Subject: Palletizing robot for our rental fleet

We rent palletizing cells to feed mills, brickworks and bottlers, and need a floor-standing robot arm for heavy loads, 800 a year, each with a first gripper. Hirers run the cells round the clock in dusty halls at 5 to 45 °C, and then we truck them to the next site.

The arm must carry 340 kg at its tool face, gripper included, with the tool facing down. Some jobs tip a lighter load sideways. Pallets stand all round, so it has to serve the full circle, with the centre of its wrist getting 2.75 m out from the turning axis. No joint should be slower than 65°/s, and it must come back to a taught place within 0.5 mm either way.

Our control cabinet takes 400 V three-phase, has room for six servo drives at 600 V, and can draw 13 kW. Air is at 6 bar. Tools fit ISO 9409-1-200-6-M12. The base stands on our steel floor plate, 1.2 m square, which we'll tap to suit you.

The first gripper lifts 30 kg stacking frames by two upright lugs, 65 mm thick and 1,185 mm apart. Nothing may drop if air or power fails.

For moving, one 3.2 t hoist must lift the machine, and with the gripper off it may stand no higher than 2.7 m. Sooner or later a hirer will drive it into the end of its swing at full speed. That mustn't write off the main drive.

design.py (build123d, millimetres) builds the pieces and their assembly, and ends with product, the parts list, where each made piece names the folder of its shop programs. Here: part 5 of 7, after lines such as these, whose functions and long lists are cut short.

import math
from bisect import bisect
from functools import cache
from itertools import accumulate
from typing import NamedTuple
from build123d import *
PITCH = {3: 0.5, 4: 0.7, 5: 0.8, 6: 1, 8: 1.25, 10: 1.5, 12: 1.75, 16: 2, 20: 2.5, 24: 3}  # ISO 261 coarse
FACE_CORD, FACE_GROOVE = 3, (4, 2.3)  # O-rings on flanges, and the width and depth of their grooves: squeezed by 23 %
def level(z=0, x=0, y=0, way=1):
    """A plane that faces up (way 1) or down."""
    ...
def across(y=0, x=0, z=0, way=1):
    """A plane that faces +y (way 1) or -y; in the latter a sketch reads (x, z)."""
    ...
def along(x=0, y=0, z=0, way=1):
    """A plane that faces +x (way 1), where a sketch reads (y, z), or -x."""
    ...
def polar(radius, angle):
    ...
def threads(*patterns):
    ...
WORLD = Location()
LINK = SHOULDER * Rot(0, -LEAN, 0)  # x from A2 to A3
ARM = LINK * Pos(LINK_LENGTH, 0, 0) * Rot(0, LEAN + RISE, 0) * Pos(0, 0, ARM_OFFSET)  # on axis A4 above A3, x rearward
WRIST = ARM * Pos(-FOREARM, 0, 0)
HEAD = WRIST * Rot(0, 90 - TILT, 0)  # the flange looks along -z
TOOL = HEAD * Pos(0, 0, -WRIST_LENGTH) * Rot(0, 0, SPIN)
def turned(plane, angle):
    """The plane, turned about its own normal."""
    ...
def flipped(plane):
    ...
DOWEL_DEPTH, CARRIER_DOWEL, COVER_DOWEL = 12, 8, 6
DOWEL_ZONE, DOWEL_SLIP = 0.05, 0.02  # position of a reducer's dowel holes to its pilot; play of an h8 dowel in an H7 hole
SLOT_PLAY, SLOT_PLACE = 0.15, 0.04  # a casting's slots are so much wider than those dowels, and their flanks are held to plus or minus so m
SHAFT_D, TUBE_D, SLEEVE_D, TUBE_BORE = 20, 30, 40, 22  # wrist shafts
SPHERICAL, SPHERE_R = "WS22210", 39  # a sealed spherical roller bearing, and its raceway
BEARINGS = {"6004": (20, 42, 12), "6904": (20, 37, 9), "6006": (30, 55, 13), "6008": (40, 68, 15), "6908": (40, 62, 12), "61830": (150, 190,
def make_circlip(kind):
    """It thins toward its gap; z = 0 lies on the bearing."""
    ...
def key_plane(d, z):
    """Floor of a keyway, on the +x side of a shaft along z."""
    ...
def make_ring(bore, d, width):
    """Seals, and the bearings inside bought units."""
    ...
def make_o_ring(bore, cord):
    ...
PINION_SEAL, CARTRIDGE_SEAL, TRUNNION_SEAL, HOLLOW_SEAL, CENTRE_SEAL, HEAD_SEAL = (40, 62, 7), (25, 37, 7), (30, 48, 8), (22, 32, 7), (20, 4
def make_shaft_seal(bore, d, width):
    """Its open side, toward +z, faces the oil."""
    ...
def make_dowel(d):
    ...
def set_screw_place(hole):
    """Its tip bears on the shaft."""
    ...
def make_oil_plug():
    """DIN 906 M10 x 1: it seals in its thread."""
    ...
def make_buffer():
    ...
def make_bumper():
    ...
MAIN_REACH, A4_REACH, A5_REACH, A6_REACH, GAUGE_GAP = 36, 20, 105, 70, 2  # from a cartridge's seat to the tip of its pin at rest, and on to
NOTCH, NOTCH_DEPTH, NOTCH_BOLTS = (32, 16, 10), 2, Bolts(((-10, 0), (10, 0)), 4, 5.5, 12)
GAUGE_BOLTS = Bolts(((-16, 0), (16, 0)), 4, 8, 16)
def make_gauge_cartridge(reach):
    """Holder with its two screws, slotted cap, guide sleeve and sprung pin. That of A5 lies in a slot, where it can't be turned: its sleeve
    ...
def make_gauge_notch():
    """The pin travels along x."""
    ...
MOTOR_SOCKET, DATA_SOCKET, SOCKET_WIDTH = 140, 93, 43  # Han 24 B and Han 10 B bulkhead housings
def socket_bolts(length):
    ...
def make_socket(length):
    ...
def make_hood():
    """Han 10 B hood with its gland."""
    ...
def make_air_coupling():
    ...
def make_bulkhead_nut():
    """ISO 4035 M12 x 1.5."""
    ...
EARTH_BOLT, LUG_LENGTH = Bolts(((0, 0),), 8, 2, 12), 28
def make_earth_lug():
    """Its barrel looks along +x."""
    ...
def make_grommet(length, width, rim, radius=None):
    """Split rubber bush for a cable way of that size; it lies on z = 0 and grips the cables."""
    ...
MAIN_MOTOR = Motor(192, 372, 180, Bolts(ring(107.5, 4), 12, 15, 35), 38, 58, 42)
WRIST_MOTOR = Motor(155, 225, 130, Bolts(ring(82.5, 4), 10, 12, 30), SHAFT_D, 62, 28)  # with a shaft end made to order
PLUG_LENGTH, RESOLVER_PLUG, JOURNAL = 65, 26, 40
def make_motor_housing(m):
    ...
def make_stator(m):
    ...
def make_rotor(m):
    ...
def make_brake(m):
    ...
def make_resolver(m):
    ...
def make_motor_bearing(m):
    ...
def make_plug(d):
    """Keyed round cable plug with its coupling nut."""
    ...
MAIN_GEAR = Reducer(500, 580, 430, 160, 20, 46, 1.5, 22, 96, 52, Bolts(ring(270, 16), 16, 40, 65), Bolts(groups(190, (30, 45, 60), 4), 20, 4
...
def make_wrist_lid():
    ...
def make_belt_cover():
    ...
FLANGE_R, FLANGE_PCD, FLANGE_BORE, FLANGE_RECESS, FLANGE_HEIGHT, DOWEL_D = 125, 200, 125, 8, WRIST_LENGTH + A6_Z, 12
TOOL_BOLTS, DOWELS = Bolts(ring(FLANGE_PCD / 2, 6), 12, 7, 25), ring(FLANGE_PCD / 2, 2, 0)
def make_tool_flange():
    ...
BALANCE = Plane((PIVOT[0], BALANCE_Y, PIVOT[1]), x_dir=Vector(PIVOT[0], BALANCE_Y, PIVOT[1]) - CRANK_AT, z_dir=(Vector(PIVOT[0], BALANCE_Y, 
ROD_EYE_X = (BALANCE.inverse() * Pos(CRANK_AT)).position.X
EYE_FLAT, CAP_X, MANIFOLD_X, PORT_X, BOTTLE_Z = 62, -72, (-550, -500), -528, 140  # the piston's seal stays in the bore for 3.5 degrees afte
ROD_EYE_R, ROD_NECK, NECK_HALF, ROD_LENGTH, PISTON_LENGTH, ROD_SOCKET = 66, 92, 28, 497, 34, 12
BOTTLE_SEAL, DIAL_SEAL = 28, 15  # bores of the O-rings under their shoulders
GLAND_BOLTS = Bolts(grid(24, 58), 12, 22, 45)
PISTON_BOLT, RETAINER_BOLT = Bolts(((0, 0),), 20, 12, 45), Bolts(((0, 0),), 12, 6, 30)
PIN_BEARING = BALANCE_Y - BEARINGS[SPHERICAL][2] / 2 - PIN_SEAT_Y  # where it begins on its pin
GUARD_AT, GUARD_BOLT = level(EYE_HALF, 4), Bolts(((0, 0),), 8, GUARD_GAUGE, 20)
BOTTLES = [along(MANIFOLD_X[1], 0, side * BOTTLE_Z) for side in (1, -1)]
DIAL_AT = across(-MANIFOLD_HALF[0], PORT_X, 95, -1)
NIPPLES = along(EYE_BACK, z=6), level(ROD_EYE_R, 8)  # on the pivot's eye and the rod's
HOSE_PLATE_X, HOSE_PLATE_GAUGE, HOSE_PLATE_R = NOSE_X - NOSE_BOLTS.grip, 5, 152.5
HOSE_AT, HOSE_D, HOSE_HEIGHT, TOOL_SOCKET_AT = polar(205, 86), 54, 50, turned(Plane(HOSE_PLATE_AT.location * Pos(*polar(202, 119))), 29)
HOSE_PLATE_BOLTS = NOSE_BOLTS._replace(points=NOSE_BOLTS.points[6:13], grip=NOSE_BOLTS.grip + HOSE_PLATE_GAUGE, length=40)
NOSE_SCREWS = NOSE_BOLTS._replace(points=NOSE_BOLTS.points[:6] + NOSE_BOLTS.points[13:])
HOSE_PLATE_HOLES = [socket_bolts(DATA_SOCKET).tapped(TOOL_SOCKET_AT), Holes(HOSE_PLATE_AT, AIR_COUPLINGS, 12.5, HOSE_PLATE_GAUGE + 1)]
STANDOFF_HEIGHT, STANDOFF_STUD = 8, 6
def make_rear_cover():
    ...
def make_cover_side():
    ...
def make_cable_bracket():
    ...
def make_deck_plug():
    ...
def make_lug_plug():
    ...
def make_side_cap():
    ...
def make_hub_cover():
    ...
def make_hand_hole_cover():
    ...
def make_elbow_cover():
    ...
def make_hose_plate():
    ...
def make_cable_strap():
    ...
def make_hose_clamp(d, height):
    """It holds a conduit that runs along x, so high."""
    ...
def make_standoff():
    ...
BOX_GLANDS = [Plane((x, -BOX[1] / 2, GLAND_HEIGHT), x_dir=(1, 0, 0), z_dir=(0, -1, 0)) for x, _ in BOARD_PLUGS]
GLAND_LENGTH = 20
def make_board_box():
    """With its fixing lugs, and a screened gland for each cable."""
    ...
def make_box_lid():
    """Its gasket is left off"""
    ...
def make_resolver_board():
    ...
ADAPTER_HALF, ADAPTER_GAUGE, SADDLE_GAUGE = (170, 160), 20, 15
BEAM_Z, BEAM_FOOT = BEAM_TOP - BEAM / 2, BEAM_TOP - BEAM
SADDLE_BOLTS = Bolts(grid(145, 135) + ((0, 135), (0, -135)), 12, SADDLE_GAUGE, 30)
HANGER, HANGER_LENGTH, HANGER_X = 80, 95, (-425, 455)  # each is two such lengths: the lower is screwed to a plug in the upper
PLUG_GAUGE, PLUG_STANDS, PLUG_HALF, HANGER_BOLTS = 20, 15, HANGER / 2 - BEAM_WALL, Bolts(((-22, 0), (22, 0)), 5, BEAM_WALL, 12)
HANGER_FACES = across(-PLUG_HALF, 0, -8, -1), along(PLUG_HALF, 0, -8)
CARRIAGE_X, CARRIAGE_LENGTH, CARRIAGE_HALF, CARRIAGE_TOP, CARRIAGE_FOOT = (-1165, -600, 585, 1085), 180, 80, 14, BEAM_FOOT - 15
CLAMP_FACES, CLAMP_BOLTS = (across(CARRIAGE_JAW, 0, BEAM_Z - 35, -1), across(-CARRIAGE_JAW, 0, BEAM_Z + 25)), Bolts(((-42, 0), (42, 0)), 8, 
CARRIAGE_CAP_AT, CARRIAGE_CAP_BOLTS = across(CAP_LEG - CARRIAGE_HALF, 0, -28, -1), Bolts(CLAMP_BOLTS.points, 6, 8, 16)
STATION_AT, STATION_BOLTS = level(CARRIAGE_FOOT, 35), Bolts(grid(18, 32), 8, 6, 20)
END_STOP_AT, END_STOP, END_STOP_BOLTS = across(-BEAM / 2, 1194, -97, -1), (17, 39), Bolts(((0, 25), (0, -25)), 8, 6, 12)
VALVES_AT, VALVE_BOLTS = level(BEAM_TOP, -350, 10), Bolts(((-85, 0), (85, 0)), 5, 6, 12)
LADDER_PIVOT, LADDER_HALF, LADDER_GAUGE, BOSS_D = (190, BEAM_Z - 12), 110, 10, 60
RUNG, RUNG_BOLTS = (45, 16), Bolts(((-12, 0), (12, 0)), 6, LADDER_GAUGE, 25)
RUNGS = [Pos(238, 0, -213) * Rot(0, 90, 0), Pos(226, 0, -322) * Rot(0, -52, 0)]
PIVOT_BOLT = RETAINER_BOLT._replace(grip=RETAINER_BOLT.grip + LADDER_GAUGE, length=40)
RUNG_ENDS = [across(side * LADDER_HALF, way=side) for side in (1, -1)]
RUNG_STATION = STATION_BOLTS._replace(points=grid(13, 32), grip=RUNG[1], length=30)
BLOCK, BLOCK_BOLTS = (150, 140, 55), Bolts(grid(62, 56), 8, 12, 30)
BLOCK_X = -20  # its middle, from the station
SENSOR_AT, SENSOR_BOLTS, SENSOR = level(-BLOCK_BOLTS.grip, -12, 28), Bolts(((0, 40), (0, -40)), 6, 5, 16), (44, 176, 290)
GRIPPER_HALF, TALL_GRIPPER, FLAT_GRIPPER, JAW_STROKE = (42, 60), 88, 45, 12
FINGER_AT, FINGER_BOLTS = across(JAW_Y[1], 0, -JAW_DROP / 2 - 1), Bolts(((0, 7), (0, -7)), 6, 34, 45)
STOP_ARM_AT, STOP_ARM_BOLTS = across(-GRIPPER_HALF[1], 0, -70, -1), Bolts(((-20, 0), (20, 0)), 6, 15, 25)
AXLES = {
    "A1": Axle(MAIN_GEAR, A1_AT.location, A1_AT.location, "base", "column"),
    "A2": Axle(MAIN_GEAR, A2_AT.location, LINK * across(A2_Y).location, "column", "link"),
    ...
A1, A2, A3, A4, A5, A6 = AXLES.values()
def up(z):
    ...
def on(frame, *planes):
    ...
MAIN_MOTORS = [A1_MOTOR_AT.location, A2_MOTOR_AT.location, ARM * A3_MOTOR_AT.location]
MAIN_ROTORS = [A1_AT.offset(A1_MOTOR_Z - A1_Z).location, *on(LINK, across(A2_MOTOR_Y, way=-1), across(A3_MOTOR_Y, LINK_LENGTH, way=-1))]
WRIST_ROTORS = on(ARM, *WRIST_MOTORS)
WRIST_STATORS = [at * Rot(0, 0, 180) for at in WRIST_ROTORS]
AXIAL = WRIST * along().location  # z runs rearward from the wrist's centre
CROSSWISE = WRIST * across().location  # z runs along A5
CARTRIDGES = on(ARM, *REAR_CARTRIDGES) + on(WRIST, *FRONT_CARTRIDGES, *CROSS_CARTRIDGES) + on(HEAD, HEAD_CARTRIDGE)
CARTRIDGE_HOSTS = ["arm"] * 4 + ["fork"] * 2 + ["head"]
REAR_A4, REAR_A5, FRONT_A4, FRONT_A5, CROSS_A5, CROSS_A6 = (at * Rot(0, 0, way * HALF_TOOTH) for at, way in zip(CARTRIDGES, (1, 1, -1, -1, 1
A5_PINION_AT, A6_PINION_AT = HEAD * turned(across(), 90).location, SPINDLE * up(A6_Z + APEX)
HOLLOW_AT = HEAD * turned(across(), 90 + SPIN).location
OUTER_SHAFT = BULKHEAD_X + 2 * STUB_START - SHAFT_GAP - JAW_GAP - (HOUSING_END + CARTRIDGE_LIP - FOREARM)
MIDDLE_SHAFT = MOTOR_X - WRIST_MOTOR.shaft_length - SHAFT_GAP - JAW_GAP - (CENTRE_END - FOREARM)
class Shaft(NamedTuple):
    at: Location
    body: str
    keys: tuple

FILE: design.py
SHAFTS = {
    "Short stub-1": Shaft(REAR_A4, "A4 shaft", stub_keys(SHORT_HUB)),
    "Short stub-2": Shaft(REAR_A5, "A5 shaft", stub_keys(SHORT_HUB)),
    "Long stub-1": Shaft(FRONT_A4, "A4 shaft", stub_keys(LONG_HUB)),
    "Sealed stub-1": Shaft(FRONT_A5, "A5 shaft", stub_keys(SHORT_HUB)),
    "Long stub-2": Shaft(CROSS_A5, "A5 cross shaft", stub_keys(LONG_HUB)),
    "Sealed stub-2": Shaft(CROSS_A6, "A6 cross shaft", stub_keys(SHORT_HUB)),
    "A6 pinion-1": Shaft(A6_PINION_AT, "A6 pinion", A6_PINION_KEYS),
    "Drive shaft-1": Shaft(REAR_A4 * up(STUB_START - SHAFT_GAP - OUTER_SHAFT), "A4 shaft", drive_shaft_keys(OUTER_SHAFT)),
    "Drive shaft-2": Shaft(REAR_A5 * up(STUB_START - SHAFT_GAP - OUTER_SHAFT), "A5 shaft", drive_shaft_keys(OUTER_SHAFT)),
    "Middle drive shaft-1": Shaft(AXIAL * up(CENTRE_END + JAW_GAP), "A6 rotor", drive_shaft_keys(MIDDLE_SHAFT)),
    "Centre shaft-1": Shaft(AXIAL, "A6 rotor", CENTRE_KEYS),
    "A5 pinion-1": Shaft(A5_PINION_AT, "A5 pinion", A5_PINION_KEYS),
    "A4 pinion-1": Shaft(AXIAL, "A4 pinion", A4_KEYS),
    "A5 tube-1": Shaft(AXIAL, "A5 tube", TUBE_KEYS),
    "Hollow shaft-1": Shaft(HOLLOW_AT, "A6 hollow shaft", HOLLOW_KEYS),
}
CARTRIDGE_SHAFTS, SLEEVED = list(SHAFTS)[:7], (1, 2, 7)  # these cartridges have no seal, and a sleeve between their bearings
KEYS = {name: [(shaft, s.at * key_plane(d, z).location) for shaft, s in SHAFTS.items() for d, z in s.keys if (d == SHAFT_D) == solid] for name, solid in (("Key", True), ("Low key", False))}
MOTOR_HUB = up(-WRIST_MOTOR.shaft_length)
# hubs: the shaft that each is keyed to, and its place
HUBS = {
    **{f"A{k} pinion": [(f"Main rotor-{k}", at)] for k, at in enumerate(MAIN_ROTORS, 1)},
    "Pulley": [("Wrist rotor-1", WRIST_ROTORS[0] * MOTOR_HUB), ("Wrist rotor-2", WRIST_ROTORS[1] * MOTOR_HUB), ("A5 pinion-1", A5_PINION_AT * up(APEX + LONG_HUB))],
    "Flanged pulley": [("Short stub-1", REAR_A4 * up(SHORT_HUB)), ("Short stub-2", REAR_A5 * up(SHORT_HUB)), ("Long stub-2", CROSS_A5 * up(LONG_HUB)), ("Sealed stub-2", CROSS_A6 * up(SHORT_HUB))],
    "Hollow shaft pulley": [("Hollow shaft-1", HOLLOW_AT * up(APEX + SHORT_HUB))],
    "Bevel gear": [("Long stub-2", CROSS_A5 * up(-APEX)), ("Sealed stub-2", CROSS_A6 * up(-APEX)), ("A6 pinion-1", A6_PINION_AT * up(-APEX)), ("Centre shaft-1", AXIAL * up(A6_CROSS_X))],
    "Tube bevel gear": [("A5 tube-1", AXIAL * up(A5_CROSS_X)), ("Hollow shaft-1", HOLLOW_AT)],
    "Spur pinion": [(shaft, at * level(hub + HUB_LENGTH, way=-1).location) for shaft, at, hub in (("Long stub-1", FRONT_A4, LONG_HUB), ("Sealed stub-1", FRONT_A5, SHORT_HUB))],
    "A4 wheel": [("A4 pinion-1", AXIAL * up(A4_WHEEL_X))],
    "A5 wheel": [("A5 tube-1", AXIAL * up(A5_WHEEL_X))],
}
HUB_HOLES = {
    **{f"A{k} pinion": PINION_HOLE for k in (1, 2, 3)},
    "Pulley": pulley_hole(SHAFT_D),
    "Flanged pulley": pulley_hole(SHAFT_D),
    "Hollow shaft pulley": pulley_hole(SLEEVE_D),
    "Bevel gear": bevel_hole(SHAFT_D),
    "Tube bevel gear": bevel_hole(TUBE_D),
    "Spur pinion": spur_hole(SHAFT_D),
    "A4 wheel": spur_hole(SLEEVE_D),
    "A5 wheel": spur_hole(TUBE_D),
}
HUB_SCREWS = {f"{name}-{k}": at * set_screw_place(HUB_HOLES[name]) for name, places in HUBS.items() for k, (_, at) in enumerate(places, 1)}
# Each drive shaft is clamped to what drives it, and plugs into the wrist by a jaw coupling, which takes up what the two are out of line
DRIVE_SHAFTS = ["Drive shaft-1", "Drive shaft-2", "Middle drive shaft-1"]
COUPLINGS = [(REAR_A4 * up(STUB_START), "Short stub-1"), (REAR_A5 * up(STUB_START), "Short stub-2"), (WRIST_ROTORS[2] * MOTOR_HUB, "Wrist rotor-3")]
JAW_HUBS = [(FRONT_A4 * up(STUB_START), "Long stub-1"), (FRONT_A5 * up(STUB_START), "Sealed stub-1"), (WRIST * along(CENTRE_END, way=-1).location, "Centre shaft-1")]
SPIDERS = [at * up(-(JAW_GAP + SPIDER) / 2) for at, _ in JAW_HUBS]
JAW_HUBS += [(at * level(-JAW_GAP, way=-1).location, shaft) for (at, _), shaft in zip(JAW_HUBS, DRIVE_SHAFTS)]
# tension rollers: foot, bolt, and each place with its body
ROLLERS = {
    "Idler": (IDLER_FOOT, IDLER_BOLT, [(ARM * flipped(face).offset(SLIDE_GAUGE).location, "arm") for face in IDLERS]),
    **{f"{name} tensioner": (foot, bolt, [(WRIST * face.location, "fork")]) for name, (face, foot, bolt) in zip(("A5", "A6"), TENSIONERS)},
}
BALANCE_PINS = [across(PIN_SEAT_Y, *PIVOT).location, LINK * across(PIN_SEAT_Y, *CRANK).location]

# bearings: the place of each, the piece round it and the piece in it
RACES = {
    "6004": [(at * up(z), f"Cartridge-{k}", shaft) for k, (at, shaft) in enumerate(zip(CARTRIDGES, CARTRIDGE_SHAFTS), 1) for z in (-CARTRIDGE_BODY, 0)]
    + [(AXIAL * up(NOSE_BEARING_X), "Fork-1", "Centre shaft-1"), (AXIAL * up(CENTRE_BEARING_X), "Back plate-1", "Centre shaft-1"), (CROSSWISE * up(HEAD_BEARING_Y), "Wrist head-1", "A5 pinion-1"),
       (CROSSWISE * up(BELT_COVER_Y), "Belt cover-1", "A5 pinion-1")],
    "6904": [(AXIAL * up(STEADY_X), "Shaft steady-1", "Centre shaft-1")],
    "6006": [(CROSSWISE * up(z), "Trunnion-1", "Hollow shaft-1") for z in (BEVEL_BACK, APEX + SHORT_HUB - BEARINGS["6006"][2])]
    + [(AXIAL * up(FORK_END + CARRIER_BACK), "A4 reducer carrier-1", "A5 tube-1"), (AXIAL * up(TUBE_BEARING_X), "Back plate-1", "A5 tube-1")],
    "6008": [(COLUMN_SEATS["pinion bearing"].face.location, "Rotating column-1", "A2 pinion-1"), (ARM * ARM_SEATS["pinion bearing"].face.location, "Arm housing-1", "A3 pinion-1")],
    "6908": [(AXIAL * up(A4_BEARING_X), "Wrist housing-1", "A4 pinion-1")],
    "61830": [(HEAD * HEAD_SEATS["main bearing"].face.location, "Wrist head-1", "Trunnion-1")],
    SPHERICAL: [(at * up(PIN_BEARING), eye, f"Pivot pin-{k}") for k, (at, eye) in enumerate(zip(BALANCE_PINS, ("Pivot eye-1", "Rod eye-1")), 1)],
}
FLOATING = ("Bearing 6004 outer ring-18", "Belt cover-1"), ("Bearing 61830 inner ring-1", "Trunnion-1")  # these rings slide in their seats
# shaft seals: sizes, and each place with the piece that it is pressed into
SHAFT_SEALS = {
    "Pinion seal": (PINION_SEAL, [(ARM * ARM_SEATS["pinion seal"].face.location, "Arm housing-1")]),
    "Cartridge seal": (CARTRIDGE_SEAL, [(CARTRIDGES[k - 1] * face.location, f"Cartridge-{k}") for face, numbers in ((level(1 - SLEEVE_LENGTH), (3, 4)), (level(-1, way=-1), (5, 6))) for k in numbers]),
    "Trunnion seal": (TRUNNION_SEAL, [(CROSSWISE * level(TRUNNION_SEAL_Y, way=-1).location, "Trunnion-1")]),
    "Hollow shaft seal": (HOLLOW_SEAL, [(CROSSWISE * level(HOLLOW_END, way=-1).location, "Hollow shaft-1")]),
    "Centre shaft seal": (CENTRE_SEAL, [(AXIAL * level(BOSS_END, way=-1).location, "Back plate-1")]),
    "Head seal": (HEAD_SEAL, [(CROSSWISE * level(HEAD_Y[1] - 1, way=-1).location, "Wrist head-1")]),
}
# dowels: diameter, and each place with the piece that holds it
DOWEL_PINS = {
    "Dowel": (DOWEL_D, [(TOOL * Pos(*p), "Tool flange-1") for p in DOWELS]),
    **{f"{name} case dowel": (axle.gear.case_dowel, [(axle.case * axle.gear.flange.location * Pos(*p), f"{name} reducer case-1") for p in axle.gear.case_dowels]) for name, axle in (("A3", A3), ("A4", A4))},
    "Carrier dowel": (CARRIER_DOWEL, [(axle.carrier * Pos(*p), host) for axle, host in ((A4, "A4 reducer carrier-1"), (A5, "A5 reducer carrier-1")) for p in axle.gear.dowels]),
    "Cover dowel": (COVER_DOWEL, [(CROSSWISE * Pos(*p, BELT_COVER_Y), "Fork-1") for p in COVER_DOWELS]),
}
# A press would load the reducers' main bearings: the carriers' dowels are h8, slide in with grease, and are shut in by the casting
SLIDING_DOWELS = [(f"Carrier dowel-{k}", host) for k, (_, host) in enumerate(DOWEL_PINS["Carrier dowel"][1], 1)]
GLAND_AT, ROD_AT = on(BALANCE, along(MANIFOLD_X[0], way=-1), along(ROD_EYE_X + ROD_NECK))
CARRIAGES = [TOOL * Pos(x, 0, 0) for x in CARRIAGE_X]
HANGER_SEAMS = [TOOL * Pos(x, 0, BEAM_FOOT - HANGER_LENGTH) for x in HANGER_X]
STATIONS = [at * STATION_AT.location for at in CARRIAGES]
BLOCK_FEET = [STATIONS[k] * Pos(BLOCK_X, 0, -BLOCK[2]) for k in (0, 3)]
RUNG_STATION_AT = TOOL * RUNGS[1] * up(-RUNG[1] / 2)
JAWS = [at * up(-height) * Rot(0, 0, angle) for at, height in ((STATIONS[1], TALL_GRIPPER), (STATIONS[2], TALL_GRIPPER), (RUNG_STATION_AT, FLAT_GRIPPER)) for angle in (0, 180)]
JAW_BODIES = [f"{station} jaw {k}" for station in ("front", "rear", "middle") for k in (1, 2)]
LADDER_PIVOTS = on(TOOL, *(across(side * LADDER_HALF, *LADDER_PIVOT, side) for side in (1, -1)))
PISTON_AT, ROD_EYE_AT = ROD_AT * up(ROD_LENGTH), BALANCE * Pos(ROD_EYE_X, 0, 0)
BOARD_FACE, BOX_LID_AT = BOX_AT.offset(BOARD_BOSS + STANDOFF_HEIGHT).location, BOX_AT.offset(BOX[2]).location
# gauge cartridges: reach, and each place with its body
GAUGES = {
    "Gauge cartridge": (MAIN_REACH, [(A1_GAUGE_AT.location, "column"), (A2_GAUGE_AT.location, "column"), (ARM * A3_GAUGE_AT.location, "arm")]),
    "A4 gauge cartridge": (A4_REACH, [(WRIST * A4_GAUGE_AT.location, "arm")]),
    "A5 gauge cartridge": (A5_REACH, [(WRIST * A5_GAUGE_AT.location, "fork")]),
    "A6 gauge cartridge": (A6_REACH, [(HEAD * A6_GAUGE_AT.location, "head")]),
}
NOTCHES = [(A1_NOTCH_AT.location, "base"), *((at, "link") for at in on(LINK, *LINK_NOTCHES)), (HEAD * A5_NOTCH_AT.location, "head")]
RETAINERS = [(A2_RETAINER_AT.location, "column"), (ARM * A3_RETAINER_AT.location, "arm")]
BUFFERS = [(at, "column") for at in on(WORLD, *A2_BUFFERS)] + [(at, "arm") for at in on(ARM, *A3_BUFFERS)]
BUMPERS = [(at, "fork") for at in on(WRIST, *A5_BUFFERS)]
PLUGS = [(BASE_HOLES["oil"].face.location, "base"), *((at, "column") for at in on(WORLD, A1_FILLER_AT, A2_FILLER_AT, A2_DRAIN_AT)), (ARM * ARM_HOLES["oil"].face.location, "arm"), *((ARM * at, "arm") for at in ARM_HOLES["vents"].places()),
         (WRIST * HOUSING_PLUG_AT.location, "arm"), (WRIST * FORK_PLUG_AT.location, "fork"), *((at, "head") for at in on(HEAD, *HEAD_PLUGS)),
         *((WRIST * at, "fork") for name in ("wall plugs", "bridge plugs") for at in FORK_HOLES[name].places())]
GREASE_NIPPLES = [(BALANCE * NIPPLES[0].location, "cylinder"), (ROD_EYE_AT * NIPPLES[1].location, "rod")]
AIR_PORTS = [(ARM * at, "arm") for at in HOSE_PLATE_HOLES[1].places()] + [(at, "base") for at in PANEL_AIR.places()]
AIR_NUTS = [(at * up(-6 - (HOSE_PLATE_GAUGE if body == "arm" else PANEL_GAUGE)), body) for at, body in AIR_PORTS]
EARTHS = [(BASE_EARTH_AT.location, "base"), (COLUMN_EARTH_AT.location, "column"), (LINK * LINK_EARTH_AT.location, "link"), (ARM * ARM_EARTH_AT.location, "arm")]
HOSE_CLAMP, LOOP_HOLDERS = (ARM * HOSE_CLAMP_AT.location, "arm"), [(BASE_CLAMP_AT.location, "base"), (COLUMN_CLAMP_AT.location, "column")]
HAND_HOLES = [(ARM * HAND_HOLE_AT.location, "arm"), (CROSSWISE * up(BELT_COVER_Y) * BELT_HOLE_AT.location, "fork")]
SLIDES = [(at, "arm") for at in on(ARM, *IDLERS)]
SLIDE_WASHERS = [(at * Pos(*p, PLATE_BOLTS.grip), body) for at, body in SLIDES for p in SLIDE_BOLTS.points]
CRUSH_TUBES = [(face.location, "base") for face in HORN_FACES]
GROMMETS = {
    "Column grommet": ((WAY_D, WAY_D, 13), "Rotating column-1", on(WORLD, FLOOR_WAY, SIDE_WAY)),
    "Board grommet": ((*BOARD_WAY_SIZE[:2], 12, BOARD_WAY_SIZE[2]), "Rotating column-1", on(WORLD, BOARD_WAY)),
    "Link grommet": ((PORT_D, PORT_D, 22), "Link arm-1", on(LINK, *(across(y, x) for x, y in zip(LINK_PORTS, PORT_Y)))),
}
# O-rings on flanges: bore, and the face and the piece that hold each
FACE_RINGS = {
    "Main case ring": (MAIN_GEAR.seals[0], [(axle.case * flipped(MAIN_GEAR.flange).location, f"{name} reducer case-1") for name, axle in (("A1", A1), ("A2", A2))]),
    "Main carrier ring": (MAIN_GEAR.seals[1], [(A1.carrier, "A1 reducer carrier-1"), (A2.carrier, "A2 reducer carrier-1")]),
    "Elbow case ring": (ELBOW_GEAR.seals[0], [(A3.case * flipped(ELBOW_GEAR.flange).location, "A3 reducer case-1")]),
    "Elbow carrier ring": (ELBOW_GEAR.seals[1], [(A3.carrier, "A3 reducer carrier-1")]),
    "Motor ring": (MAIN_MOTOR.seal, [(at * level(way=-1).location, f"Main motor housing-{k}") for k, at in enumerate(MAIN_MOTORS, 1)]),
    "Accumulator ring": (BOTTLE_SEAL, [(BALANCE * flipped(face).location, f"Accumulator-{k}") for k, face in enumerate(BOTTLES, 1)]),
    "Gauge ring": (DIAL_SEAL, [(BALANCE * flipped(DIAL_AT).location, "Pressure gauge-1")]),
}
MOTOR_PLUGS = [[at * m.sockets[k][0].location for m, places in ((MAIN_MOTOR, MAIN_MOTORS), (WRIST_MOTOR, WRIST_STATORS)) for at in places] for k in (0, 1)]  # power, resolver
MOTOR_HOSTS = ["column"] * 2 + ["arm"] * 4

# screwed joints: their bolts, and each face with the body that it belongs to
SCREWS = {
    **{f"{name} case screw": (axle.gear.case, [(axle.case * axle.gear.flange.location, axle.case_body)]) for name, axle in AXLES.items() if name not in ("A1", "A5")},
    "A1 case screw": (A1_CASE_BOLTS, [(level(PEDESTAL_Z).location, "base")]),
    "Notch plate screw": (NOTCH_PLATE_BOLTS, [(level(PEDESTAL_Z).location, "base")]),
    "Crush tube screw": (CRUSH_BOLT, CRUSH_TUBES),
    "Gauge screw": (GAUGE_BOLTS, GAUGES["A5 gauge cartridge"][1]),
    "Notch screw": (NOTCH_BOLTS, NOTCHES),
    "A5 case screw": (CHEEK_BOLTS, [(WRIST * across(CHEEK_Y, way=-1).location, "fork")]),
    **{f"{name} carrier screw": (axle.gear.output, [(axle.carrier, axle.carrier_body)]) for name, axle in AXLES.items()},
    "Main motor screw": (MAIN_MOTOR.bolts, list(zip(MAIN_MOTORS, MOTOR_HOSTS))),
    "Wrist motor screw": (WRIST_MOTOR.bolts, [(at, "arm") for at in WRIST_STATORS]),
    "Band screw": (BAND_BOLT, [(face.location, "base") for face in BAND_SCREWS]),
    "Panel screw": (PANEL_BOLTS, [(level(DECK_Z).location, "base")]),
    "Motor socket screw": (socket_bolts(MOTOR_SOCKET), [(face.location, "base") for face in PANEL_FACES[:3]]),
    "Data socket screw": (socket_bolts(DATA_SOCKET), [(PANEL_FACES[3].location, "base"), (PANEL_FACES[4].location, "base"), (ARM * TOOL_SOCKET_AT.location, "arm")]),
    "Rear cover screw": (COVER_BOLTS, [(COVER_TOP.location, "column"), (COVER_FOOT.location, "column")]),
    "Rib screw": (RIB_BOLT, [(RIB_SCREW_AT.location, "column")]),
    "Board screw": (BOARD_BOLTS, [(BOARD_FACE, "column")]),
    "Box screw": (BOX_BOLTS, [(BOX_AT.location, "column")]),
    "Box lid screw": (BOX_LID_BOLTS, [(BOX_LID_AT, "column")]),
    "Bearing retainer screw": (RETAINER_BOLTS, RETAINERS),
    "Bracket screw": (BRACKET_BOLTS, [(BRACKET_AT.location, "column")]),
    "Side cap screw": (SIDE_CAP_BOLT, [(SIDE_CAP_AT.location, "column")]),
    "Hub cover screw": (HUB_COVER_BOLTS, [(LINK * HUB_COVER_AT.location, "link")]),
    "Elbow cover screw": (ELBOW_COVER_BOLTS, [(LINK * ELBOW_COVER_AT.location, "link")]),
    "Cartridge screw": (CARTRIDGE_BOLTS, list(zip(CARTRIDGES, CARTRIDGE_HOSTS))),
    "Motor plate screw": (PLATE_BOLTS, [(ARM * along(BACK_X).location, "arm")]),
    "Counterweight screw": (WEIGHT_BOLTS, [(at, "arm") for at in on(ARM, *WEIGHT_PADS)]),
    "Strap screw": (STRAP_BOLTS, [(ARM * STRAP_AT.location, "arm")]),
    "Hose clamp screw": (HOSE_CLAMP_BOLT, [HOSE_CLAMP, *LOOP_HOLDERS]),
    "Earth screw": (EARTH_BOLT, EARTHS),
    "Hand hole screw": (HAND_HOLE_BOLTS, HAND_HOLES),
    "Idler screw": ROLLERS["Idler"][1:],
    "Slide screw": (SLIDE_BOLTS, SLIDES),
    "A5 tensioner screw": ROLLERS["A5 tensioner"][1:],
    "A6 tensioner screw": ROLLERS["A6 tensioner"][1:],
    "Shaft end screw": (END_BOLT, [(AXIAL * END_AT.location, "A6 rotor")]),
    **{f"{name} screw": (SLIT_BOLT, [(at * face.location, SHAFTS[shaft].body) for (at, _), shaft in zip(places, 2 * DRIVE_SHAFTS) for face in faces])
       for name, places, faces in (("Coupling", COUPLINGS, COUPLING_SCREWS), ("Jaw hub", JAW_HUBS, JAW_SCREWS))},
    "Steady screw": (STEADY_BOLTS, [(AXIAL * up(STEADY_X), "fork")]),
    "Nose screw": (NOSE_SCREWS, [(ARM * along(NOSE_X, way=-1).location, "arm")]),
    "Hose plate screw": (HOSE_PLATE_BOLTS, [(ARM * along(NOSE_X, way=-1).location, "arm")]),
    "Extension screw": (EXTENSION_BOLTS, [(AXIAL * up(HOUSING_END), "arm")]),
    "Cap screw": (CAP_BOLTS, [(WRIST * CAP_AT.location, "fork")]),
    "Lid screw": (LID_BOLTS, [(WRIST * LID_AT.location, "fork")]),
    "Trunnion screw": (TRUNNION_BOLTS, [(CROSSWISE * up(POCKET_Y), "fork")]),
    "Belt cover screw": (BELT_COVER_BOLTS, [(CROSSWISE * up(BELT_COVER_Y), "fork")]),
    "Gland screw": (GLAND_BOLTS, [(GLAND_AT, "cylinder")]),
    "Piston screw": (PISTON_BOLT, [(PISTON_AT, "rod")]),
    "Guard screw": (GUARD_BOLT, [(BALANCE * GUARD_AT.location, "cylinder")]),
    "Pin screw": (PIN_BOLT, [(at * up(-PIN_DEPTH), body) for at, body in zip(BALANCE_PINS, ("column", "link"))]),
    "Tool screw": (TOOL_BOLTS, [(TOOL * level(way=-1).location, "flange")]),
    "Saddle screw": (SADDLE_BOLTS, [(TOOL * level(-ADAPTER_GAUGE, way=-1).location, "flange")]),
    "Carriage screw": (CLAMP_BOLTS, [(at * face.location, "flange") for at in CARRIAGES for face in CLAMP_FACES]),

    "Carriage cap screw": (CARRIAGE_CAP_BOLTS, [(at * CARRIAGE_CAP_AT.location, "flange") for at in CARRIAGES]),
    "End stop screw": (END_STOP_BOLTS, [(TOOL * END_STOP_AT.location, "flange")]),
    "Hanger screw": (HANGER_BOLTS, [(at * face.location, "flange") for at in HANGER_SEAMS for face in HANGER_FACES]),
    "Station screw": (STATION_BOLTS, [(at, "flange") for at in STATIONS]),
    "Sensor plate screw": (BLOCK_BOLTS, [(BLOCK_FEET[0] * level(way=-1).location, "flange")]),
    "Sensor screw": (SENSOR_BOLTS, [(BLOCK_FEET[0] * SENSOR_AT.location, "flange")]),
    "Stop arm screw": (STOP_ARM_BOLTS, [(STATIONS[1] * STOP_ARM_AT.location, "flange")]),
    "Valve screw": (VALVE_BOLTS, [(TOOL * VALVES_AT.location, "flange")]),
    "Ladder screw": (PIVOT_BOLT, [(at, "flange") for at in LADDER_PIVOTS]),
    "Rung screw": (RUNG_BOLTS, [(TOOL * rung * face.location, "flange") for face in RUNG_ENDS for rung in RUNGS]),
    "Rung station screw": (RUNG_STATION, [(RUNG_STATION_AT, "flange")]),
    "Finger screw": (FINGER_BOLTS, [(at * FINGER_AT.location, body) for at, body in zip(JAWS, JAW_BODIES)]),
}


def screws(name):
    bolts, faces = SCREWS[name]
    return [screw for at, _ in faces for screw in bolts.screws(level(), at)]


def face_rings(name):
    bore, places = FACE_RINGS[name]
    return [at * up(-FACE_GROOVE[1] / 2) * make_o_ring(bore, FACE_CORD) for at, _ in places]


def shaft_seals(name):
    sizes, places = SHAFT_SEALS[name]
    return [at * make_shaft_seal(*sizes) for at, _ in places]


def dowels(name):
    d, places = DOWEL_PINS[name]
    return [at * up(-DOWEL_DEPTH) * make_dowel(d) for at, _ in places]


def circlips(kind):
    return [at * up(BEARINGS[kind][2]) * make_circlip(kind) for at, *_ in RACES[kind]]


def gauges(name):
    reach, places = GAUGES[name]
    return [at * make_gauge_cartridge(reach) for at, _ in places]


# ---------------------------------------------------------------- words of the product
def n(name, *numbers):
    return [f"{name}-{k}" for k in numbers or (1,)]


def first(name, count):
    return n(name, *range(1, count + 1))


def one(*names):
    return [f"{name}-1" for name in names]


def rings(kind, k):
    return n(f"Bearing {kind} inner ring", k) + n(f"Bearing {kind} outer ring", k)


def way_of(frame):
    return list(Plane(frame).z_dir)


def put(copies, frame=WORLD, travel=100):
    """A step of assembly: the copies come in along the frame's z, from the side that the sign of travel gives."""
    return {"put": copies, "from": list(Plane(frame).z_dir * math.copysign(1, travel)), "travel": abs(travel)}


def group(name, frame, travel, copies, *steps, slid=0):
    """Builds a group aside, beginning with copies, and puts it in. slid: it lands so far along the frame's x, and is slid home."""
    return [{"group": name, "steps": [{"put": copies}, *steps]}, bring(f"@{name}", frame, (slid, 0, 0), (0, 0, travel)) if slid else put([f"@{name}"], frame, travel)]


def screw_copies(name, face):
    count = len(SCREWS[name][0].points)
    return n(name, *range(face * count + 1, (face + 1) * count + 1))


def tighten(name, *faces):
    bolts, places = SCREWS[name]
    return [put(screw_copies(name, k), places[k][0], bolts.length + 2) for k in faces or range(len(places))]


def tighten_singly(name, further=0):
    return [{**step, "put": [copy], "travel": step["travel"] + further} for step in tighten(name) for copy in step["put"]]


def bring(copy, frame, *moves):
    """A step of several moves in the frame, from the copy's place outward."""
    return {"put": [copy], "path": [list((frame * Pos(*move)).position - frame.position) for move in moves]}


def fit_keys(shaft, *which):
    keys = [(f"{name}-{k}", at) for name, places in KEYS.items() for k, (owner, at) in enumerate(places, 1) if owner == shaft]
    return [put([keys[k][0]], keys[k][1], 8) for k in which or range(len(keys))]


def fit_bearing(kind, k, travel):
    return put(rings(kind, k), RACES[kind][k - 1][0], travel)


def fit_circlip(kind, k, travel):
    return {**fit_bearing(kind, k, travel), "put": n(f"Circlip {BEARINGS[kind][1]}", k)}


def fit_hub(name, k, travel):
    """The set screw is started first, and tightened once the hub is on."""
    hub = f"{name}-{k}"
    return group(f"{name.lower()} hub {k}", HUBS[name][k - 1][1], travel, [hub], put(n("Hub screw", list(HUB_SCREWS).index(hub) + 1), HUB_SCREWS[hub], 32))


def fit_drive_shaft(k):
    """The shaft, with its jaw hub at the far end, is clamped to a stub or a motor."""
    shaft, at = DRIVE_SHAFTS[k - 1], COUPLINGS[k - 1][0]
    return [put(n("Coupling", k), at, -36), *group(f"drive shaft {k}", at, -36, [shaft], *fit_keys(shaft), put(n("Jaw hub", k + 3), JAW_HUBS[k + 2][0], -30), *tighten("Jaw hub screw", k + 2)),
            *tighten("Coupling screw", *range(4 * k - 4, 4 * k))]


def fit_jaw_hub(k, travel=-30):
    return [put(n("Jaw hub", k), JAW_HUBS[k - 1][0], travel), *tighten("Jaw hub screw", k - 1), put(n("Spider", k), JAW_HUBS[k - 1][0], -16)]


def fit_seal(name, k, travel):
    return put(n(name, k), SHAFT_SEALS[name][1][k - 1][0], travel)


def fit_gauge(name, *numbers):
    reach, places = GAUGES[name]
    return [put(n(name, k), places[k - 1][0], reach + 2) for k in numbers or (1,)]


def fit_notch(k):
    return [put(n("Gauge notch", k), NOTCHES[k - 1][0], 12), *tighten("Notch screw", k - 1)]


def fit_retainer(k, travel):
    return [put(n("Bearing retainer", k), RETAINERS[k - 1][0], travel), *tighten("Bearing retainer screw", k - 1)]


def fit_studs(name, places, *numbers):
    return [put(n(name, k), places[k - 1][0], 16) for k in numbers]


def fit_cartridge(k, *steps, travel=190):
    at, shaft = CARTRIDGES[k - 1], CARTRIDGE_SHAFTS[k - 1]
    spacer = [put([shaft.replace("Long stub", "Spacer")], at, 65)] if shaft.startswith("Long") else []
    if k in SLEEVED:
        inside = [fit_bearing("6004", 2 * k - 1, -14), put(n("Bearing sleeve", SLEEVED.index(k) + 1), at, 80), fit_bearing("6004", 2 * k, 14), put([shaft], at, 130)]
    else:  # the collar goes through the seal from its closed side
        inside = [fit_seal("Cartridge seal", k - 2, -24), put([shaft], at, -140 if k < 5 else 140), fit_bearing("6004", 2 * k - 1, -50), fit_bearing("6004", 2 * k, 80)]
    return [*group(f"cartridge {k}", at, travel, n("Cartridge", k), *inside, *spacer, *fit_keys(shaft), *steps), *tighten("Cartridge screw", k - 1)]


REDUCER_PARTS = {"case": 1, "carrier": 1, "main bearing": 2, "seal": 1, "disc": 2, "crankshaft": 2}
MOTOR_PARTS = "motor housing", "stator", "brake", "resolver", "front bearing", "rear bearing", "rotor"


def fit_rings(*hosts):
    """Their O-rings are laid into the grooves with grease."""
    return [put(n(name, k), at, 70 if "motor" in host else 110 if "case" in host else 24) for name, (_, places) in FACE_RINGS.items() for k, (at, host) in enumerate(places, 1) if host in hosts]


def reducer(name):
    return [copy for part, count in REDUCER_PARTS.items() for copy in first(f"{name} reducer {part}", count)] + one("A4 reducer input bearing") * (name == "A4")


def fit_reducer(name, travel, *pins):
    steps = [*pins, *fit_rings(*reducer(name))]
    return group(f"{name} reducer", AXLES[name].case, travel, reducer(name), *steps) if steps else [put(reducer(name), AXLES[name].case, travel)]


def fit_roller(name, k, travel):
    return put(n(f"{name} hub", k) + n(f"{name} roller", k), ROLLERS[name][2][k - 1][0], travel)


def fit_earth(k):
    return [put(n("Earth lug", k), EARTHS[k - 1][0], 12), *tighten("Earth screw", k - 1)]


def fit_grommets(*names):
    return [put(n(name, k), at, 24) for name in names for k, at in enumerate(GROMMETS[name][2], 1)]


def motor(size, k):
    return [f"{size} {part}-{k}" for part in MOTOR_PARTS]


def fit_motor(size, k, travel, *steps):
    at = (MAIN_MOTORS if size == "Main" else WRIST_STATORS)[k - 1]
    return [*group(f"{size.lower()} motor {k}", at, travel, motor(size, k), *fit_rings(*motor(size, k)), *steps), *tighten(f"{size} motor screw", k - 1)]


def fit_plugs(size, k, place):
    moves = [(0, 0, 12), (50, 0, 0), (0, 0, -400)][:3 if place < 2 else 1]  # those of A1 and A2 lie deep in the column
    return [bring(copy, MOTOR_PLUGS[0][place], *moves) for copy in (f"{size} power plug-{k}", f"Resolver plug-{place + 1}")]


DENSITY = {"steel": 7.85e-3, "spring steel": 7.85e-3, "aluminium": 2.7e-3, "rubber": 1.2e-3, "PA6": 1.14e-3, "PTFE": 2.2e-3, "brass": 8.5e-3, "copper": 8.9e-3}


def bought(name, part, material="steel", finish="steel", **more):
    return {"bought": name, "material": material, "finish": finish, "grams": round(part.volume * DENSITY[material], 1), **more}


def stud(size, length, fine=0):
    return [{"male": True, "d": size, "pitch": fine or PITCH[size], "from": [0, 0, 0], "to": [0, 0, -length]}]


def ratio(axle):
    """Turns of the pinion to one of the joint: one more where its motor stands on the case."""
    return axle.gear.stage * axle.gear.pins + (axle is not A1 and axle is not A4)


def positioned(slots, pilot, height):
    """Dowel slots whose flanks are held to their face, and to the pilot of that diameter at that height over it."""
    face, rim = turned(slots.face, 5).from_local_coords(slots.points[0]), slots.face.from_local_coords((pilot / 2, 0, height))
    flanks = [mouth.from_local_coords((0, side * slots.width / 2, -DOWEL_DEPTH / 2)) for mouth in slots.mouths() for side in (1, -1)]
    return {"datums": [list(face), list(rim)], "features": [{"at": list(at), "place": SLOT_PLACE} for at in flanks]}


def reducer_pieces(name, axle):
    r, unit, paint = axle.gear, f"cycloidal reducer, {axle.gear.d} mm, {ratio(axle):.0f} to 1, {axle.gear.peak} N m peak, for {name}", "black steel" if name < "A4" else ORANGE
    unit += f", hole positions {DOWEL_ZONE}" if r.dowels or r.case_dowel else ""
    back = CHEEK_BOLTS if axle is A5 else None
    return {
        f"{name} reducer case": bought(unit, make_reducer_case(r, back), finish=paint, threads=threads(back.tapped(level(-r.length, way=-1))) if back else []),
        f"{name} reducer carrier": bought(unit, make_reducer_carrier(r), finish="black steel", threads=threads(r.output.tapped(level()))),
        f"{name} reducer main bearing": bought(unit, make_main_bearing(r)),
        f"{name} reducer seal": bought(unit, make_lip_seal(r), "rubber", "black rubber"),
        f"{name} reducer disc": bought(unit, make_cycloid_disc(r)),
        f"{name} reducer crankshaft": bought(unit, make_crankshaft(r)),
        **({"A4 reducer input bearing": bought(unit, make_ring(*INPUT_BEARING))} if axle is A4 else {}),
    }


def motor_pieces(size, m, unit):
    parts = make_motor_housing(m), make_stator(m), make_brake(m), make_resolver(m), make_motor_bearing(m), make_motor_bearing(m), make_rotor(m)
    looks = {"motor housing": ("aluminium", BLACK), "stator": ("steel", "copper")}
    return {f"{size} {name}": bought(unit, part, *looks.get(name, ())) for name, part in zip(MOTOR_PARTS, parts)}


def hinge(name, on_body, frame, moves=None, **more):
    return {"name": name, "type": "hinge", "on": on_body, "moves": moves or name, "at": list(frame.position), "axis": way_of(frame), **more}


def route(body, frame, *points):
    return [(body, (frame * Pos(*p)).position) for p in points]


def lead_out(body, frame, *heights):
    return route(body, frame, *((0, 0, z) for z in heights))


def strand(way, slot):
    """One cable of a bundle that follows the way; slot is its place across the bundle."""
    side, out = Vector(0, 0, 1), []
    for k, (body, p) in enumerate(way):
        ahead = (way[min(k + 1, len(way) - 1)][1] - way[max(k - 1, 0)][1]).normalized()
        side = (side - ahead * side.dot(ahead)).normalized()
        out.append((body, p + side * slot[0] + ahead.cross(side) * slot[1]))
    return out


def cable(d, finish, *runs):
    way = [point for run in runs for point in run]
    steps = [(b[1] - a[1]).normalized() for a, b in zip(way, way[1:])]
    return {"d": d, "finish": finish, "through": [[body, list(p), list((a + b).normalized())] for (body, p), a, b in zip(way, steps[:1] + steps, steps + steps[-1:])]}


ORANGE, BLACK, SHEATH, EARTH = "#e0661c paint", "#1e1f22 paint", "black rubber", "#8fb52a plastic"
LOOP_Z, LOOP_BEND, LOOP_TURN = (DECK_Z + SKIRT_Z) / 2, (SKIRT_Z - DECK_Z) / 2 - LOOP_HEIGHT, 232  # the middle of the conduit's U, which rolls half as far as A1 turns
LOOP_U = [(LOOP_TURN + math.degrees(ahead / LOOP_R), LOOP_Z + rise) for ahead, rise in (polar(LOOP_BEND, a) for a in range(-90, 91, 30))]
BASE_HOSE = route("base", BASE_CLAMP_AT.location, *((x, -HOLDER_OFFSET, LOOP_HEIGHT) for x in (-56, 0)))
BASE_HOSE += route("base", WORLD, *((*polar(LOOP_R, a), z) for a, z in [*((a, LOOP_Z - LOOP_BEND) for a in range(140, LOOP_TURN - 10, 16)), *LOOP_U[:4]]))
BASE_HOSE += route("column", WORLD, *((*polar(LOOP_R, a), z) for a, z in [*LOOP_U[4:], *((a, LOOP_Z + LOOP_BEND) for a in range(LOOP_TURN - 14, 45, -21))]))
BASE_HOSE += route("column", COLUMN_CLAMP_AT.location, *((x, -HOLDER_OFFSET, LOOP_HEIGHT) for x in (0, -56)))  # one conduit, held at both ends
BASE_RUN = BASE_HOSE + route("column", WORLD, (360, 100, 494)) + lead_out("column", FLOOR_WAY.location, -28, 12) + route("column", WORLD, (340, 65, 635))
COLUMN_RUN = route("column", WORLD, (220, 110, 665), (60, 120, 680), (-35, 152, 680)) + lead_out("column", SIDE_WAY.location, -28, 10)
SHOULDER_RUN = route("column", WORLD, (-85, 292, 655), (-160, 345, 612), (-270, 410, 600), (-420, 510, 680), (-490, 570, 880)) + route("link", LINK, (80, 580, -10), (330, 585, 0))
LOW_PORT, HIGH_PORT = (lead_out("link", at, *heights) for at, heights in zip(GROMMETS["Link grommet"][2], ((10, -28), (-28, 10))))
INNER_RUN = route("link", LINK, (440, 560, 0)) + LOW_PORT + route("link", LINK, (520, 400, 0), (720, 365, 0), (915, 380, 0)) + HIGH_PORT
# 1.7 m from the port to the holder on the arm
ELBOW_RUN = route("link", LINK, (960, 560, 20), (970, 660, 105), (990, 695, 240), (1020, 625, 375), (1035, 480, 435), (1025, 330, 425))
ELBOW_RUN += route("arm", ARM, (-480, 195, -120), (-420, 100, -230), (-345, -10, -305), (-270, -120, -300), (-190, -180, -248), (-100, -199, -220), (-35, -200, -217), (28, -200, -215), (125, -200, -204))
LINK_RUN = COLUMN_RUN + SHOULDER_RUN + INNER_RUN + ELBOW_RUN
# Places across the conduits, which are 50 % full in the base and 59 % along the link arm. Both lists end with the earth wire, the three tool lines and the two air hoses
BASE_SLOTS = [(6, -7), (20, 4), (-8, -13), (14, 16), (19, -10), (6, 6), (11, -18), (-7, 22), (-15, 17), (2, 20), (-20, -12), (-18, 3), (-5, 12)]  # first the six motors and the data cable
LINK_SLOTS = [(-9, -14), (-15, 10), (-2, 12), (4, -9), (-20, 2), (-13, 0), (14, -14), (7, -19), (0, -20), (6, 18), (-18, -7), (18, -7), (13, 6), (-3, 0)]  # first the motors of A3 to A6, and their resolvers
CONTROL, TOOL_LINE = 6.5, 8  # diameters of the resolver and data cables, and of the tool's cables


def socket_end(k, x):
    """x counts from the socket's middle."""
    _, middle, z = PANEL_SOCKETS[k]
    return route("base", WORLD, (middle + x, PANEL_Y - 8, z), (middle + x - 8, PANEL_Y - 40, z))


def board_end(k):
    """From the plug, through the box's gland and the column's wall."""
    x, y = BOARD_PLUGS[k]
    way = BOARD_WAY.origin.Z - BOX_AT.origin.Z
    return route("column", BOARD_FACE, (x, y, 10), (x, y - 8, 17)) + lead_out("column", BOX_AT.location * BOX_GLANDS[k].location, -6, GLAND_LENGTH) + route("column", BOX_AT.location, (x, way + 5, 26), (x, way, 4), (x, way, -40))


def lug_end(k):
    at, body = EARTHS[k]
    return route(body, at, (LUG_LENGTH - 8, 0, 4.5), (LUG_LENGTH + 12, 0, 10))


def to_motor(axis, lead):
    """From the column's floor to a motor's power (0) or resolver (1) plug."""
    plug, z = lead_out(MOTOR_HOSTS[axis], MOTOR_PLUGS[lead][axis], PLUG_LENGTH + 30, PLUG_LENGTH), (0, 0, 0, MOTOR_PITCH, -MOTOR_PITCH, 0)[axis]
    if axis == 0:
        return route("column", WORLD, (230, -90, 640 + 20 * lead), (90, -165, 690 + 20 * lead)) + plug
    if axis == 1:
        return strand(route("column", WORLD, (200, -190, 620), (-60, -215, 760), (-150, -190, 960), (-185, -175, 1050), (-250, -170, 1040), (-330, -160, 890), (-440, -160, 860)), (0, 16 * lead)) + plug
    slot = LINK_SLOTS[axis - 2 + 4 * lead]
    if axis == 2:
        return strand(LINK_RUN, slot) + route("arm", ARM, (185, -205, -160 + 20 * lead), (150, -235, -115 + 50 * lead)) + plug
    return strand(LINK_RUN + route("arm", ARM, (225, -178, -150), (300, -175, -85)), slot) + route("arm", ARM, (345, -140 + 10 * lead, 0.45 * z - 20 + 25 * lead)) + plug


def arm_side(k):
    """Tool lines along the near side of the arm, under the strap."""
    y, z = -160 - 10 * (k % 2), 11 * (k // 2 - 1)
    return route("arm", ARM, *((x, y - dy, h + z) for x, dy, h in ((238, 10, -136), (315, 6, -90), (340, 4, -19), (322, 0, 36), (255, 0, 52), (116, 0, 66), (-54, 0, 90), (-151, -12, 125))))


if __name__ == "__main__":
    assembly = Compound(children=[
        WORLD * make_base_frame(),  # Base frame-1
        *[Rot(0, 0, angle) * make_base_band() for angle in BAND_MIDDLES],  # Base band
        WORLD * make_connector_panel(),  # Connector panel-1
        *[at * make_socket(MOTOR_SOCKET) for at, _ in SCREWS["Motor socket screw"][1]],  # Motor socket
        *[at * make_socket(DATA_SOCKET) for at, _ in SCREWS["Data socket screw"][1]],  # Data socket
        WORLD * make_notch_plate(),  # Notch plate-1
        WORLD * make_stop_ring(),  # Stop ring-1
        WORLD * make_stop_dog(),  # Stop dog-1
        *[at * make_crush_tube() for at, _ in CRUSH_TUBES],  # Crush tube
        WORLD * make_rotating_column(),  # Rotating column-1
        WORLD * make_rear_cover(),  # Rear cover-1
        WORLD * make_cover_side(),  # Cover side-1
        WORLD * make_cable_bracket(),  # Cable bracket-1
        *[face.location * make_deck_plug() for face in (DECK_EYE_AT, BARREL_EYE_AT)],  # Deck plug
        LUG_EYE_AT.location * make_lug_plug(),  # Lug plug-1
        SIDE_CAP_AT.location * make_side_cap(),  # Side cap-1
        BOX_AT.location * make_board_box(),  # Board box-1
        BOX_LID_AT * make_box_lid(),  # Box lid-1
        *[BOX_AT.location * at * make_standoff() for at in BOARD_HOLES.places()],  # Standoff
        BOARD_FACE * make_resolver_board(),  # Resolver board-1
        LINK * make_link_arm(),  # Link arm-1
        LINK * HUB_COVER_AT.location * make_hub_cover(),  # Hub cover-1
        LINK * ELBOW_COVER_AT.location * make_elbow_cover(),  # Elbow cover-1
        ARM * make_arm_housing(),  # Arm housing-1
        ARM * make_counterweight(),  # Counterweight-1
        ARM * make_motor_plate(),  # Motor plate-1
        ARM * STRAP_AT.location * make_cable_strap(),  # Cable strap-1
        HOSE_CLAMP[0] * make_hose_clamp(HOSE_D, HOSE_HEIGHT),  # Hose clamp-1
        *[at * make_hose_clamp(LOOP_D, LOOP_HEIGHT) for at, _ in LOOP_HOLDERS],  # Loop holder
        ARM * WEIGHT_SEATS[1].location * make_shim(),  # Shim-1
        *[at * make_hand_hole_cover() for at, _ in HAND_HOLES],  # Hand hole cover
        *[at * make_earth_lug() for at, _ in EARTHS],  # Earth lug
        *[at * make_grommet(*GROMMETS["Column grommet"][0]) for at in GROMMETS["Column grommet"][2]],  # Column grommet
        *[at * make_grommet(*GROMMETS["Board grommet"][0]) for at in GROMMETS["Board grommet"][2]],  # Board grommet
        *[at * make_grommet(*GROMMETS["Link grommet"][0]) for at in GROMMETS["Link grommet"][2]],  # Link grommet
        ARM * make_hose_plate(),  # Hose plate-1
        ARM * TOOL_SOCKET_AT.location * make_hood(),  # Tool plug-1
        *[at * make_air_coupling() for at, _ in AIR_PORTS],  # Air coupling
        *[at * make_bulkhead_nut() for at, _ in AIR_NUTS],  # Bulkhead nut
        WRIST * make_arm_extension(),  # Arm extension-1
        WRIST * make_back_plate(),  # Back plate-1
        WRIST * make_wrist_housing(),  # Wrist housing-1

        AXIAL * up(BAND_CLAMP_X) * make_band_clamp(),  # Band clamp-1
        WRIST * make_fork(),  # Fork-1
        WRIST * NOSE_CAP_AT.location * make_nose_cap(),  # Nose cap-1
        AXIAL * up(STEADY_X) * make_shaft_steady(),  # Shaft steady-1
        WRIST * CAP_AT.location * make_wrist_cap(),  # Wrist cap-1
        WRIST * LID_AT.location * make_wrist_lid(),  # Wrist lid-1
        CROSSWISE * up(BELT_COVER_Y) * make_belt_cover(),  # Belt cover-1
        CROSSWISE * make_trunnion(),  # Trunnion-1
        HEAD * make_wrist_head(),  # Wrist head-1
        TOOL * make_tool_flange(),  # Tool flange-1
        *gauges("Gauge cartridge"),  # Gauge cartridge
        *gauges("A4 gauge cartridge"),  # A4 gauge cartridge
        *gauges("A5 gauge cartridge"),  # A5 gauge cartridge
        *gauges("A6 gauge cartridge"),  # A6 gauge cartridge
        *[at * make_gauge_notch() for at, _ in NOTCHES],  # Gauge notch
        *[at * make_bumper() for at, _ in BUMPERS],  # Bumper
        *[at * make_bearing_retainer() for at, _ in RETAINERS],  # Bearing retainer
        *dowels("Carrier dowel"),  # Carrier dowel
        *dowels("Cover dowel"),  # Cover dowel
        *dowels("A3 case dowel"),  # A3 case dowel
        *dowels("A4 case dowel"),  # A4 case dowel
        *[at * make_buffer() for at, _ in BUFFERS],  # Buffer
        *[at * make_oil_plug() for at, _ in PLUGS],  # Oil plug
        *[at * make_motor_housing(MAIN_MOTOR) for at in MAIN_MOTORS],  # Main motor housing
        *[at * make_stator(MAIN_MOTOR) for at in MAIN_MOTORS],  # Main stator
        *[at * make_rotor(MAIN_MOTOR) for at in MAIN_ROTORS],  # Main rotor
        *[at * up(MAIN_MOTOR.bays[0][0]) * make_motor_bearing(MAIN_MOTOR) for at in MAIN_MOTORS],  # Main front bearing
        *[at * up(MAIN_MOTOR.bays[2][0]) * make_brake(MAIN_MOTOR) for at in MAIN_MOTORS],  # Main brake
        *[at * up(MAIN_MOTOR.bays[3][0]) * make_motor_bearing(MAIN_MOTOR) for at in MAIN_MOTORS],  # Main rear bearing
        *[at * up(MAIN_MOTOR.bays[4][0]) * make_resolver(MAIN_MOTOR) for at in MAIN_MOTORS],  # Main resolver
        *[at * make_motor_housing(WRIST_MOTOR) for at in WRIST_STATORS],  # Wrist motor housing
        *[at * make_stator(WRIST_MOTOR) for at in WRIST_STATORS],  # Wrist stator
        *[at * make_rotor(WRIST_MOTOR) for at in WRIST_ROTORS],  # Wrist rotor
        *[at * up(WRIST_MOTOR.bays[0][0]) * make_motor_bearing(WRIST_MOTOR) for at in WRIST_STATORS],  # Wrist front bearing
        *[at * up(WRIST_MOTOR.bays[2][0]) * make_brake(WRIST_MOTOR) for at in WRIST_STATORS],  # Wrist brake
        *[at * up(WRIST_MOTOR.bays[3][0]) * make_motor_bearing(WRIST_MOTOR) for at in WRIST_STATORS],  # Wrist rear bearing
        *[at * up(WRIST_MOTOR.bays[4][0]) * make_resolver(WRIST_MOTOR) for at in WRIST_STATORS],  # Wrist resolver
        *[at * make_plug(MAIN_MOTOR.plug) for at in MOTOR_PLUGS[0][:3]],  # Main power plug
        *[at * make_plug(WRIST_MOTOR.plug) for at in MOTOR_PLUGS[0][3:]],  # Wrist power plug
        *[at * make_plug(RESOLVER_PLUG) for at in MOTOR_PLUGS[1]],  # Resolver plug
        A1.case * make_reducer_case(A1.gear, None),  # A1 reducer case-1
        A1.carrier * make_reducer_carrier(A1.gear),  # A1 reducer carrier-1
        *[A1.case * up(z) * make_main_bearing(A1.gear) for z in A1.gear.races],  # A1 reducer main bearing
        A1.case * up(-A1.gear.gap - 8) * make_lip_seal(A1.gear),  # A1 reducer seal-1
        *[A1.carrier * up(z) * make_cycloid_disc(A1.gear) for z in disc_levels(A1.gear)],  # A1 reducer disc
        *[A1.carrier * at * make_crankshaft(A1.gear) for at in crank_places(A1.gear)],  # A1 reducer crankshaft
        A2.case * make_reducer_case(A2.gear, None),  # A2 reducer case-1
        A2.carrier * make_reducer_carrier(A2.gear),  # A2 reducer carrier-1
        *[A2.case * up(z) * make_main_bearing(A2.gear) for z in A2.gear.races],  # A2 reducer main bearing
        A2.case * up(-A2.gear.gap - 8) * make_lip_seal(A2.gear),  # A2 reducer seal-1
        *[A2.carrier * up(z) * make_cycloid_disc(A2.gear) for z in disc_levels(A2.gear)],  # A2 reducer disc
        *[A2.carrier * at * make_crankshaft(A2.gear) for at in crank_places(A2.gear)],  # A2 reducer crankshaft
        A3.case * make_reducer_case(A3.gear, None),  # A3 reducer case-1
        A3.carrier * make_reducer_carrier(A3.gear),  # A3 reducer carrier-1
        *[A3.case * up(z) * make_main_bearing(A3.gear) for z in A3.gear.races],  # A3 reducer main bearing
        A3.case * up(-A3.gear.gap - 8) * make_lip_seal(A3.gear),  # A3 reducer seal-1
        *[A3.carrier * up(z) * make_cycloid_disc(A3.gear) for z in disc_levels(A3.gear)],  # A3 reducer disc
        *[A3.carrier * at * make_crankshaft(A3.gear) for at in crank_places(A3.gear)],  # A3 reducer crankshaft
        A4.case * make_reducer_case(A4.gear, None),  # A4 reducer case-1
        A4.carrier * make_reducer_carrier(A4.gear),  # A4 reducer carrier-1
        *[A4.case * up(z) * make_main_bearing(A4.gear) for z in A4.gear.races],  # A4 reducer main bearing
        A4.case * up(-A4.gear.gap - 8) * make_lip_seal(A4.gear),  # A4 reducer seal-1
        *[A4.carrier * up(z) * make_cycloid_disc(A4.gear) for z in disc_levels(A4.gear)],  # A4 reducer disc
        *[A4.carrier * at * make_crankshaft(A4.gear) for at in crank_places(A4.gear)],  # A4 reducer crankshaft
        A4.carrier * up(INPUT_BEARING_Z) * make_ring(*INPUT_BEARING),  # A4 reducer input bearing-1
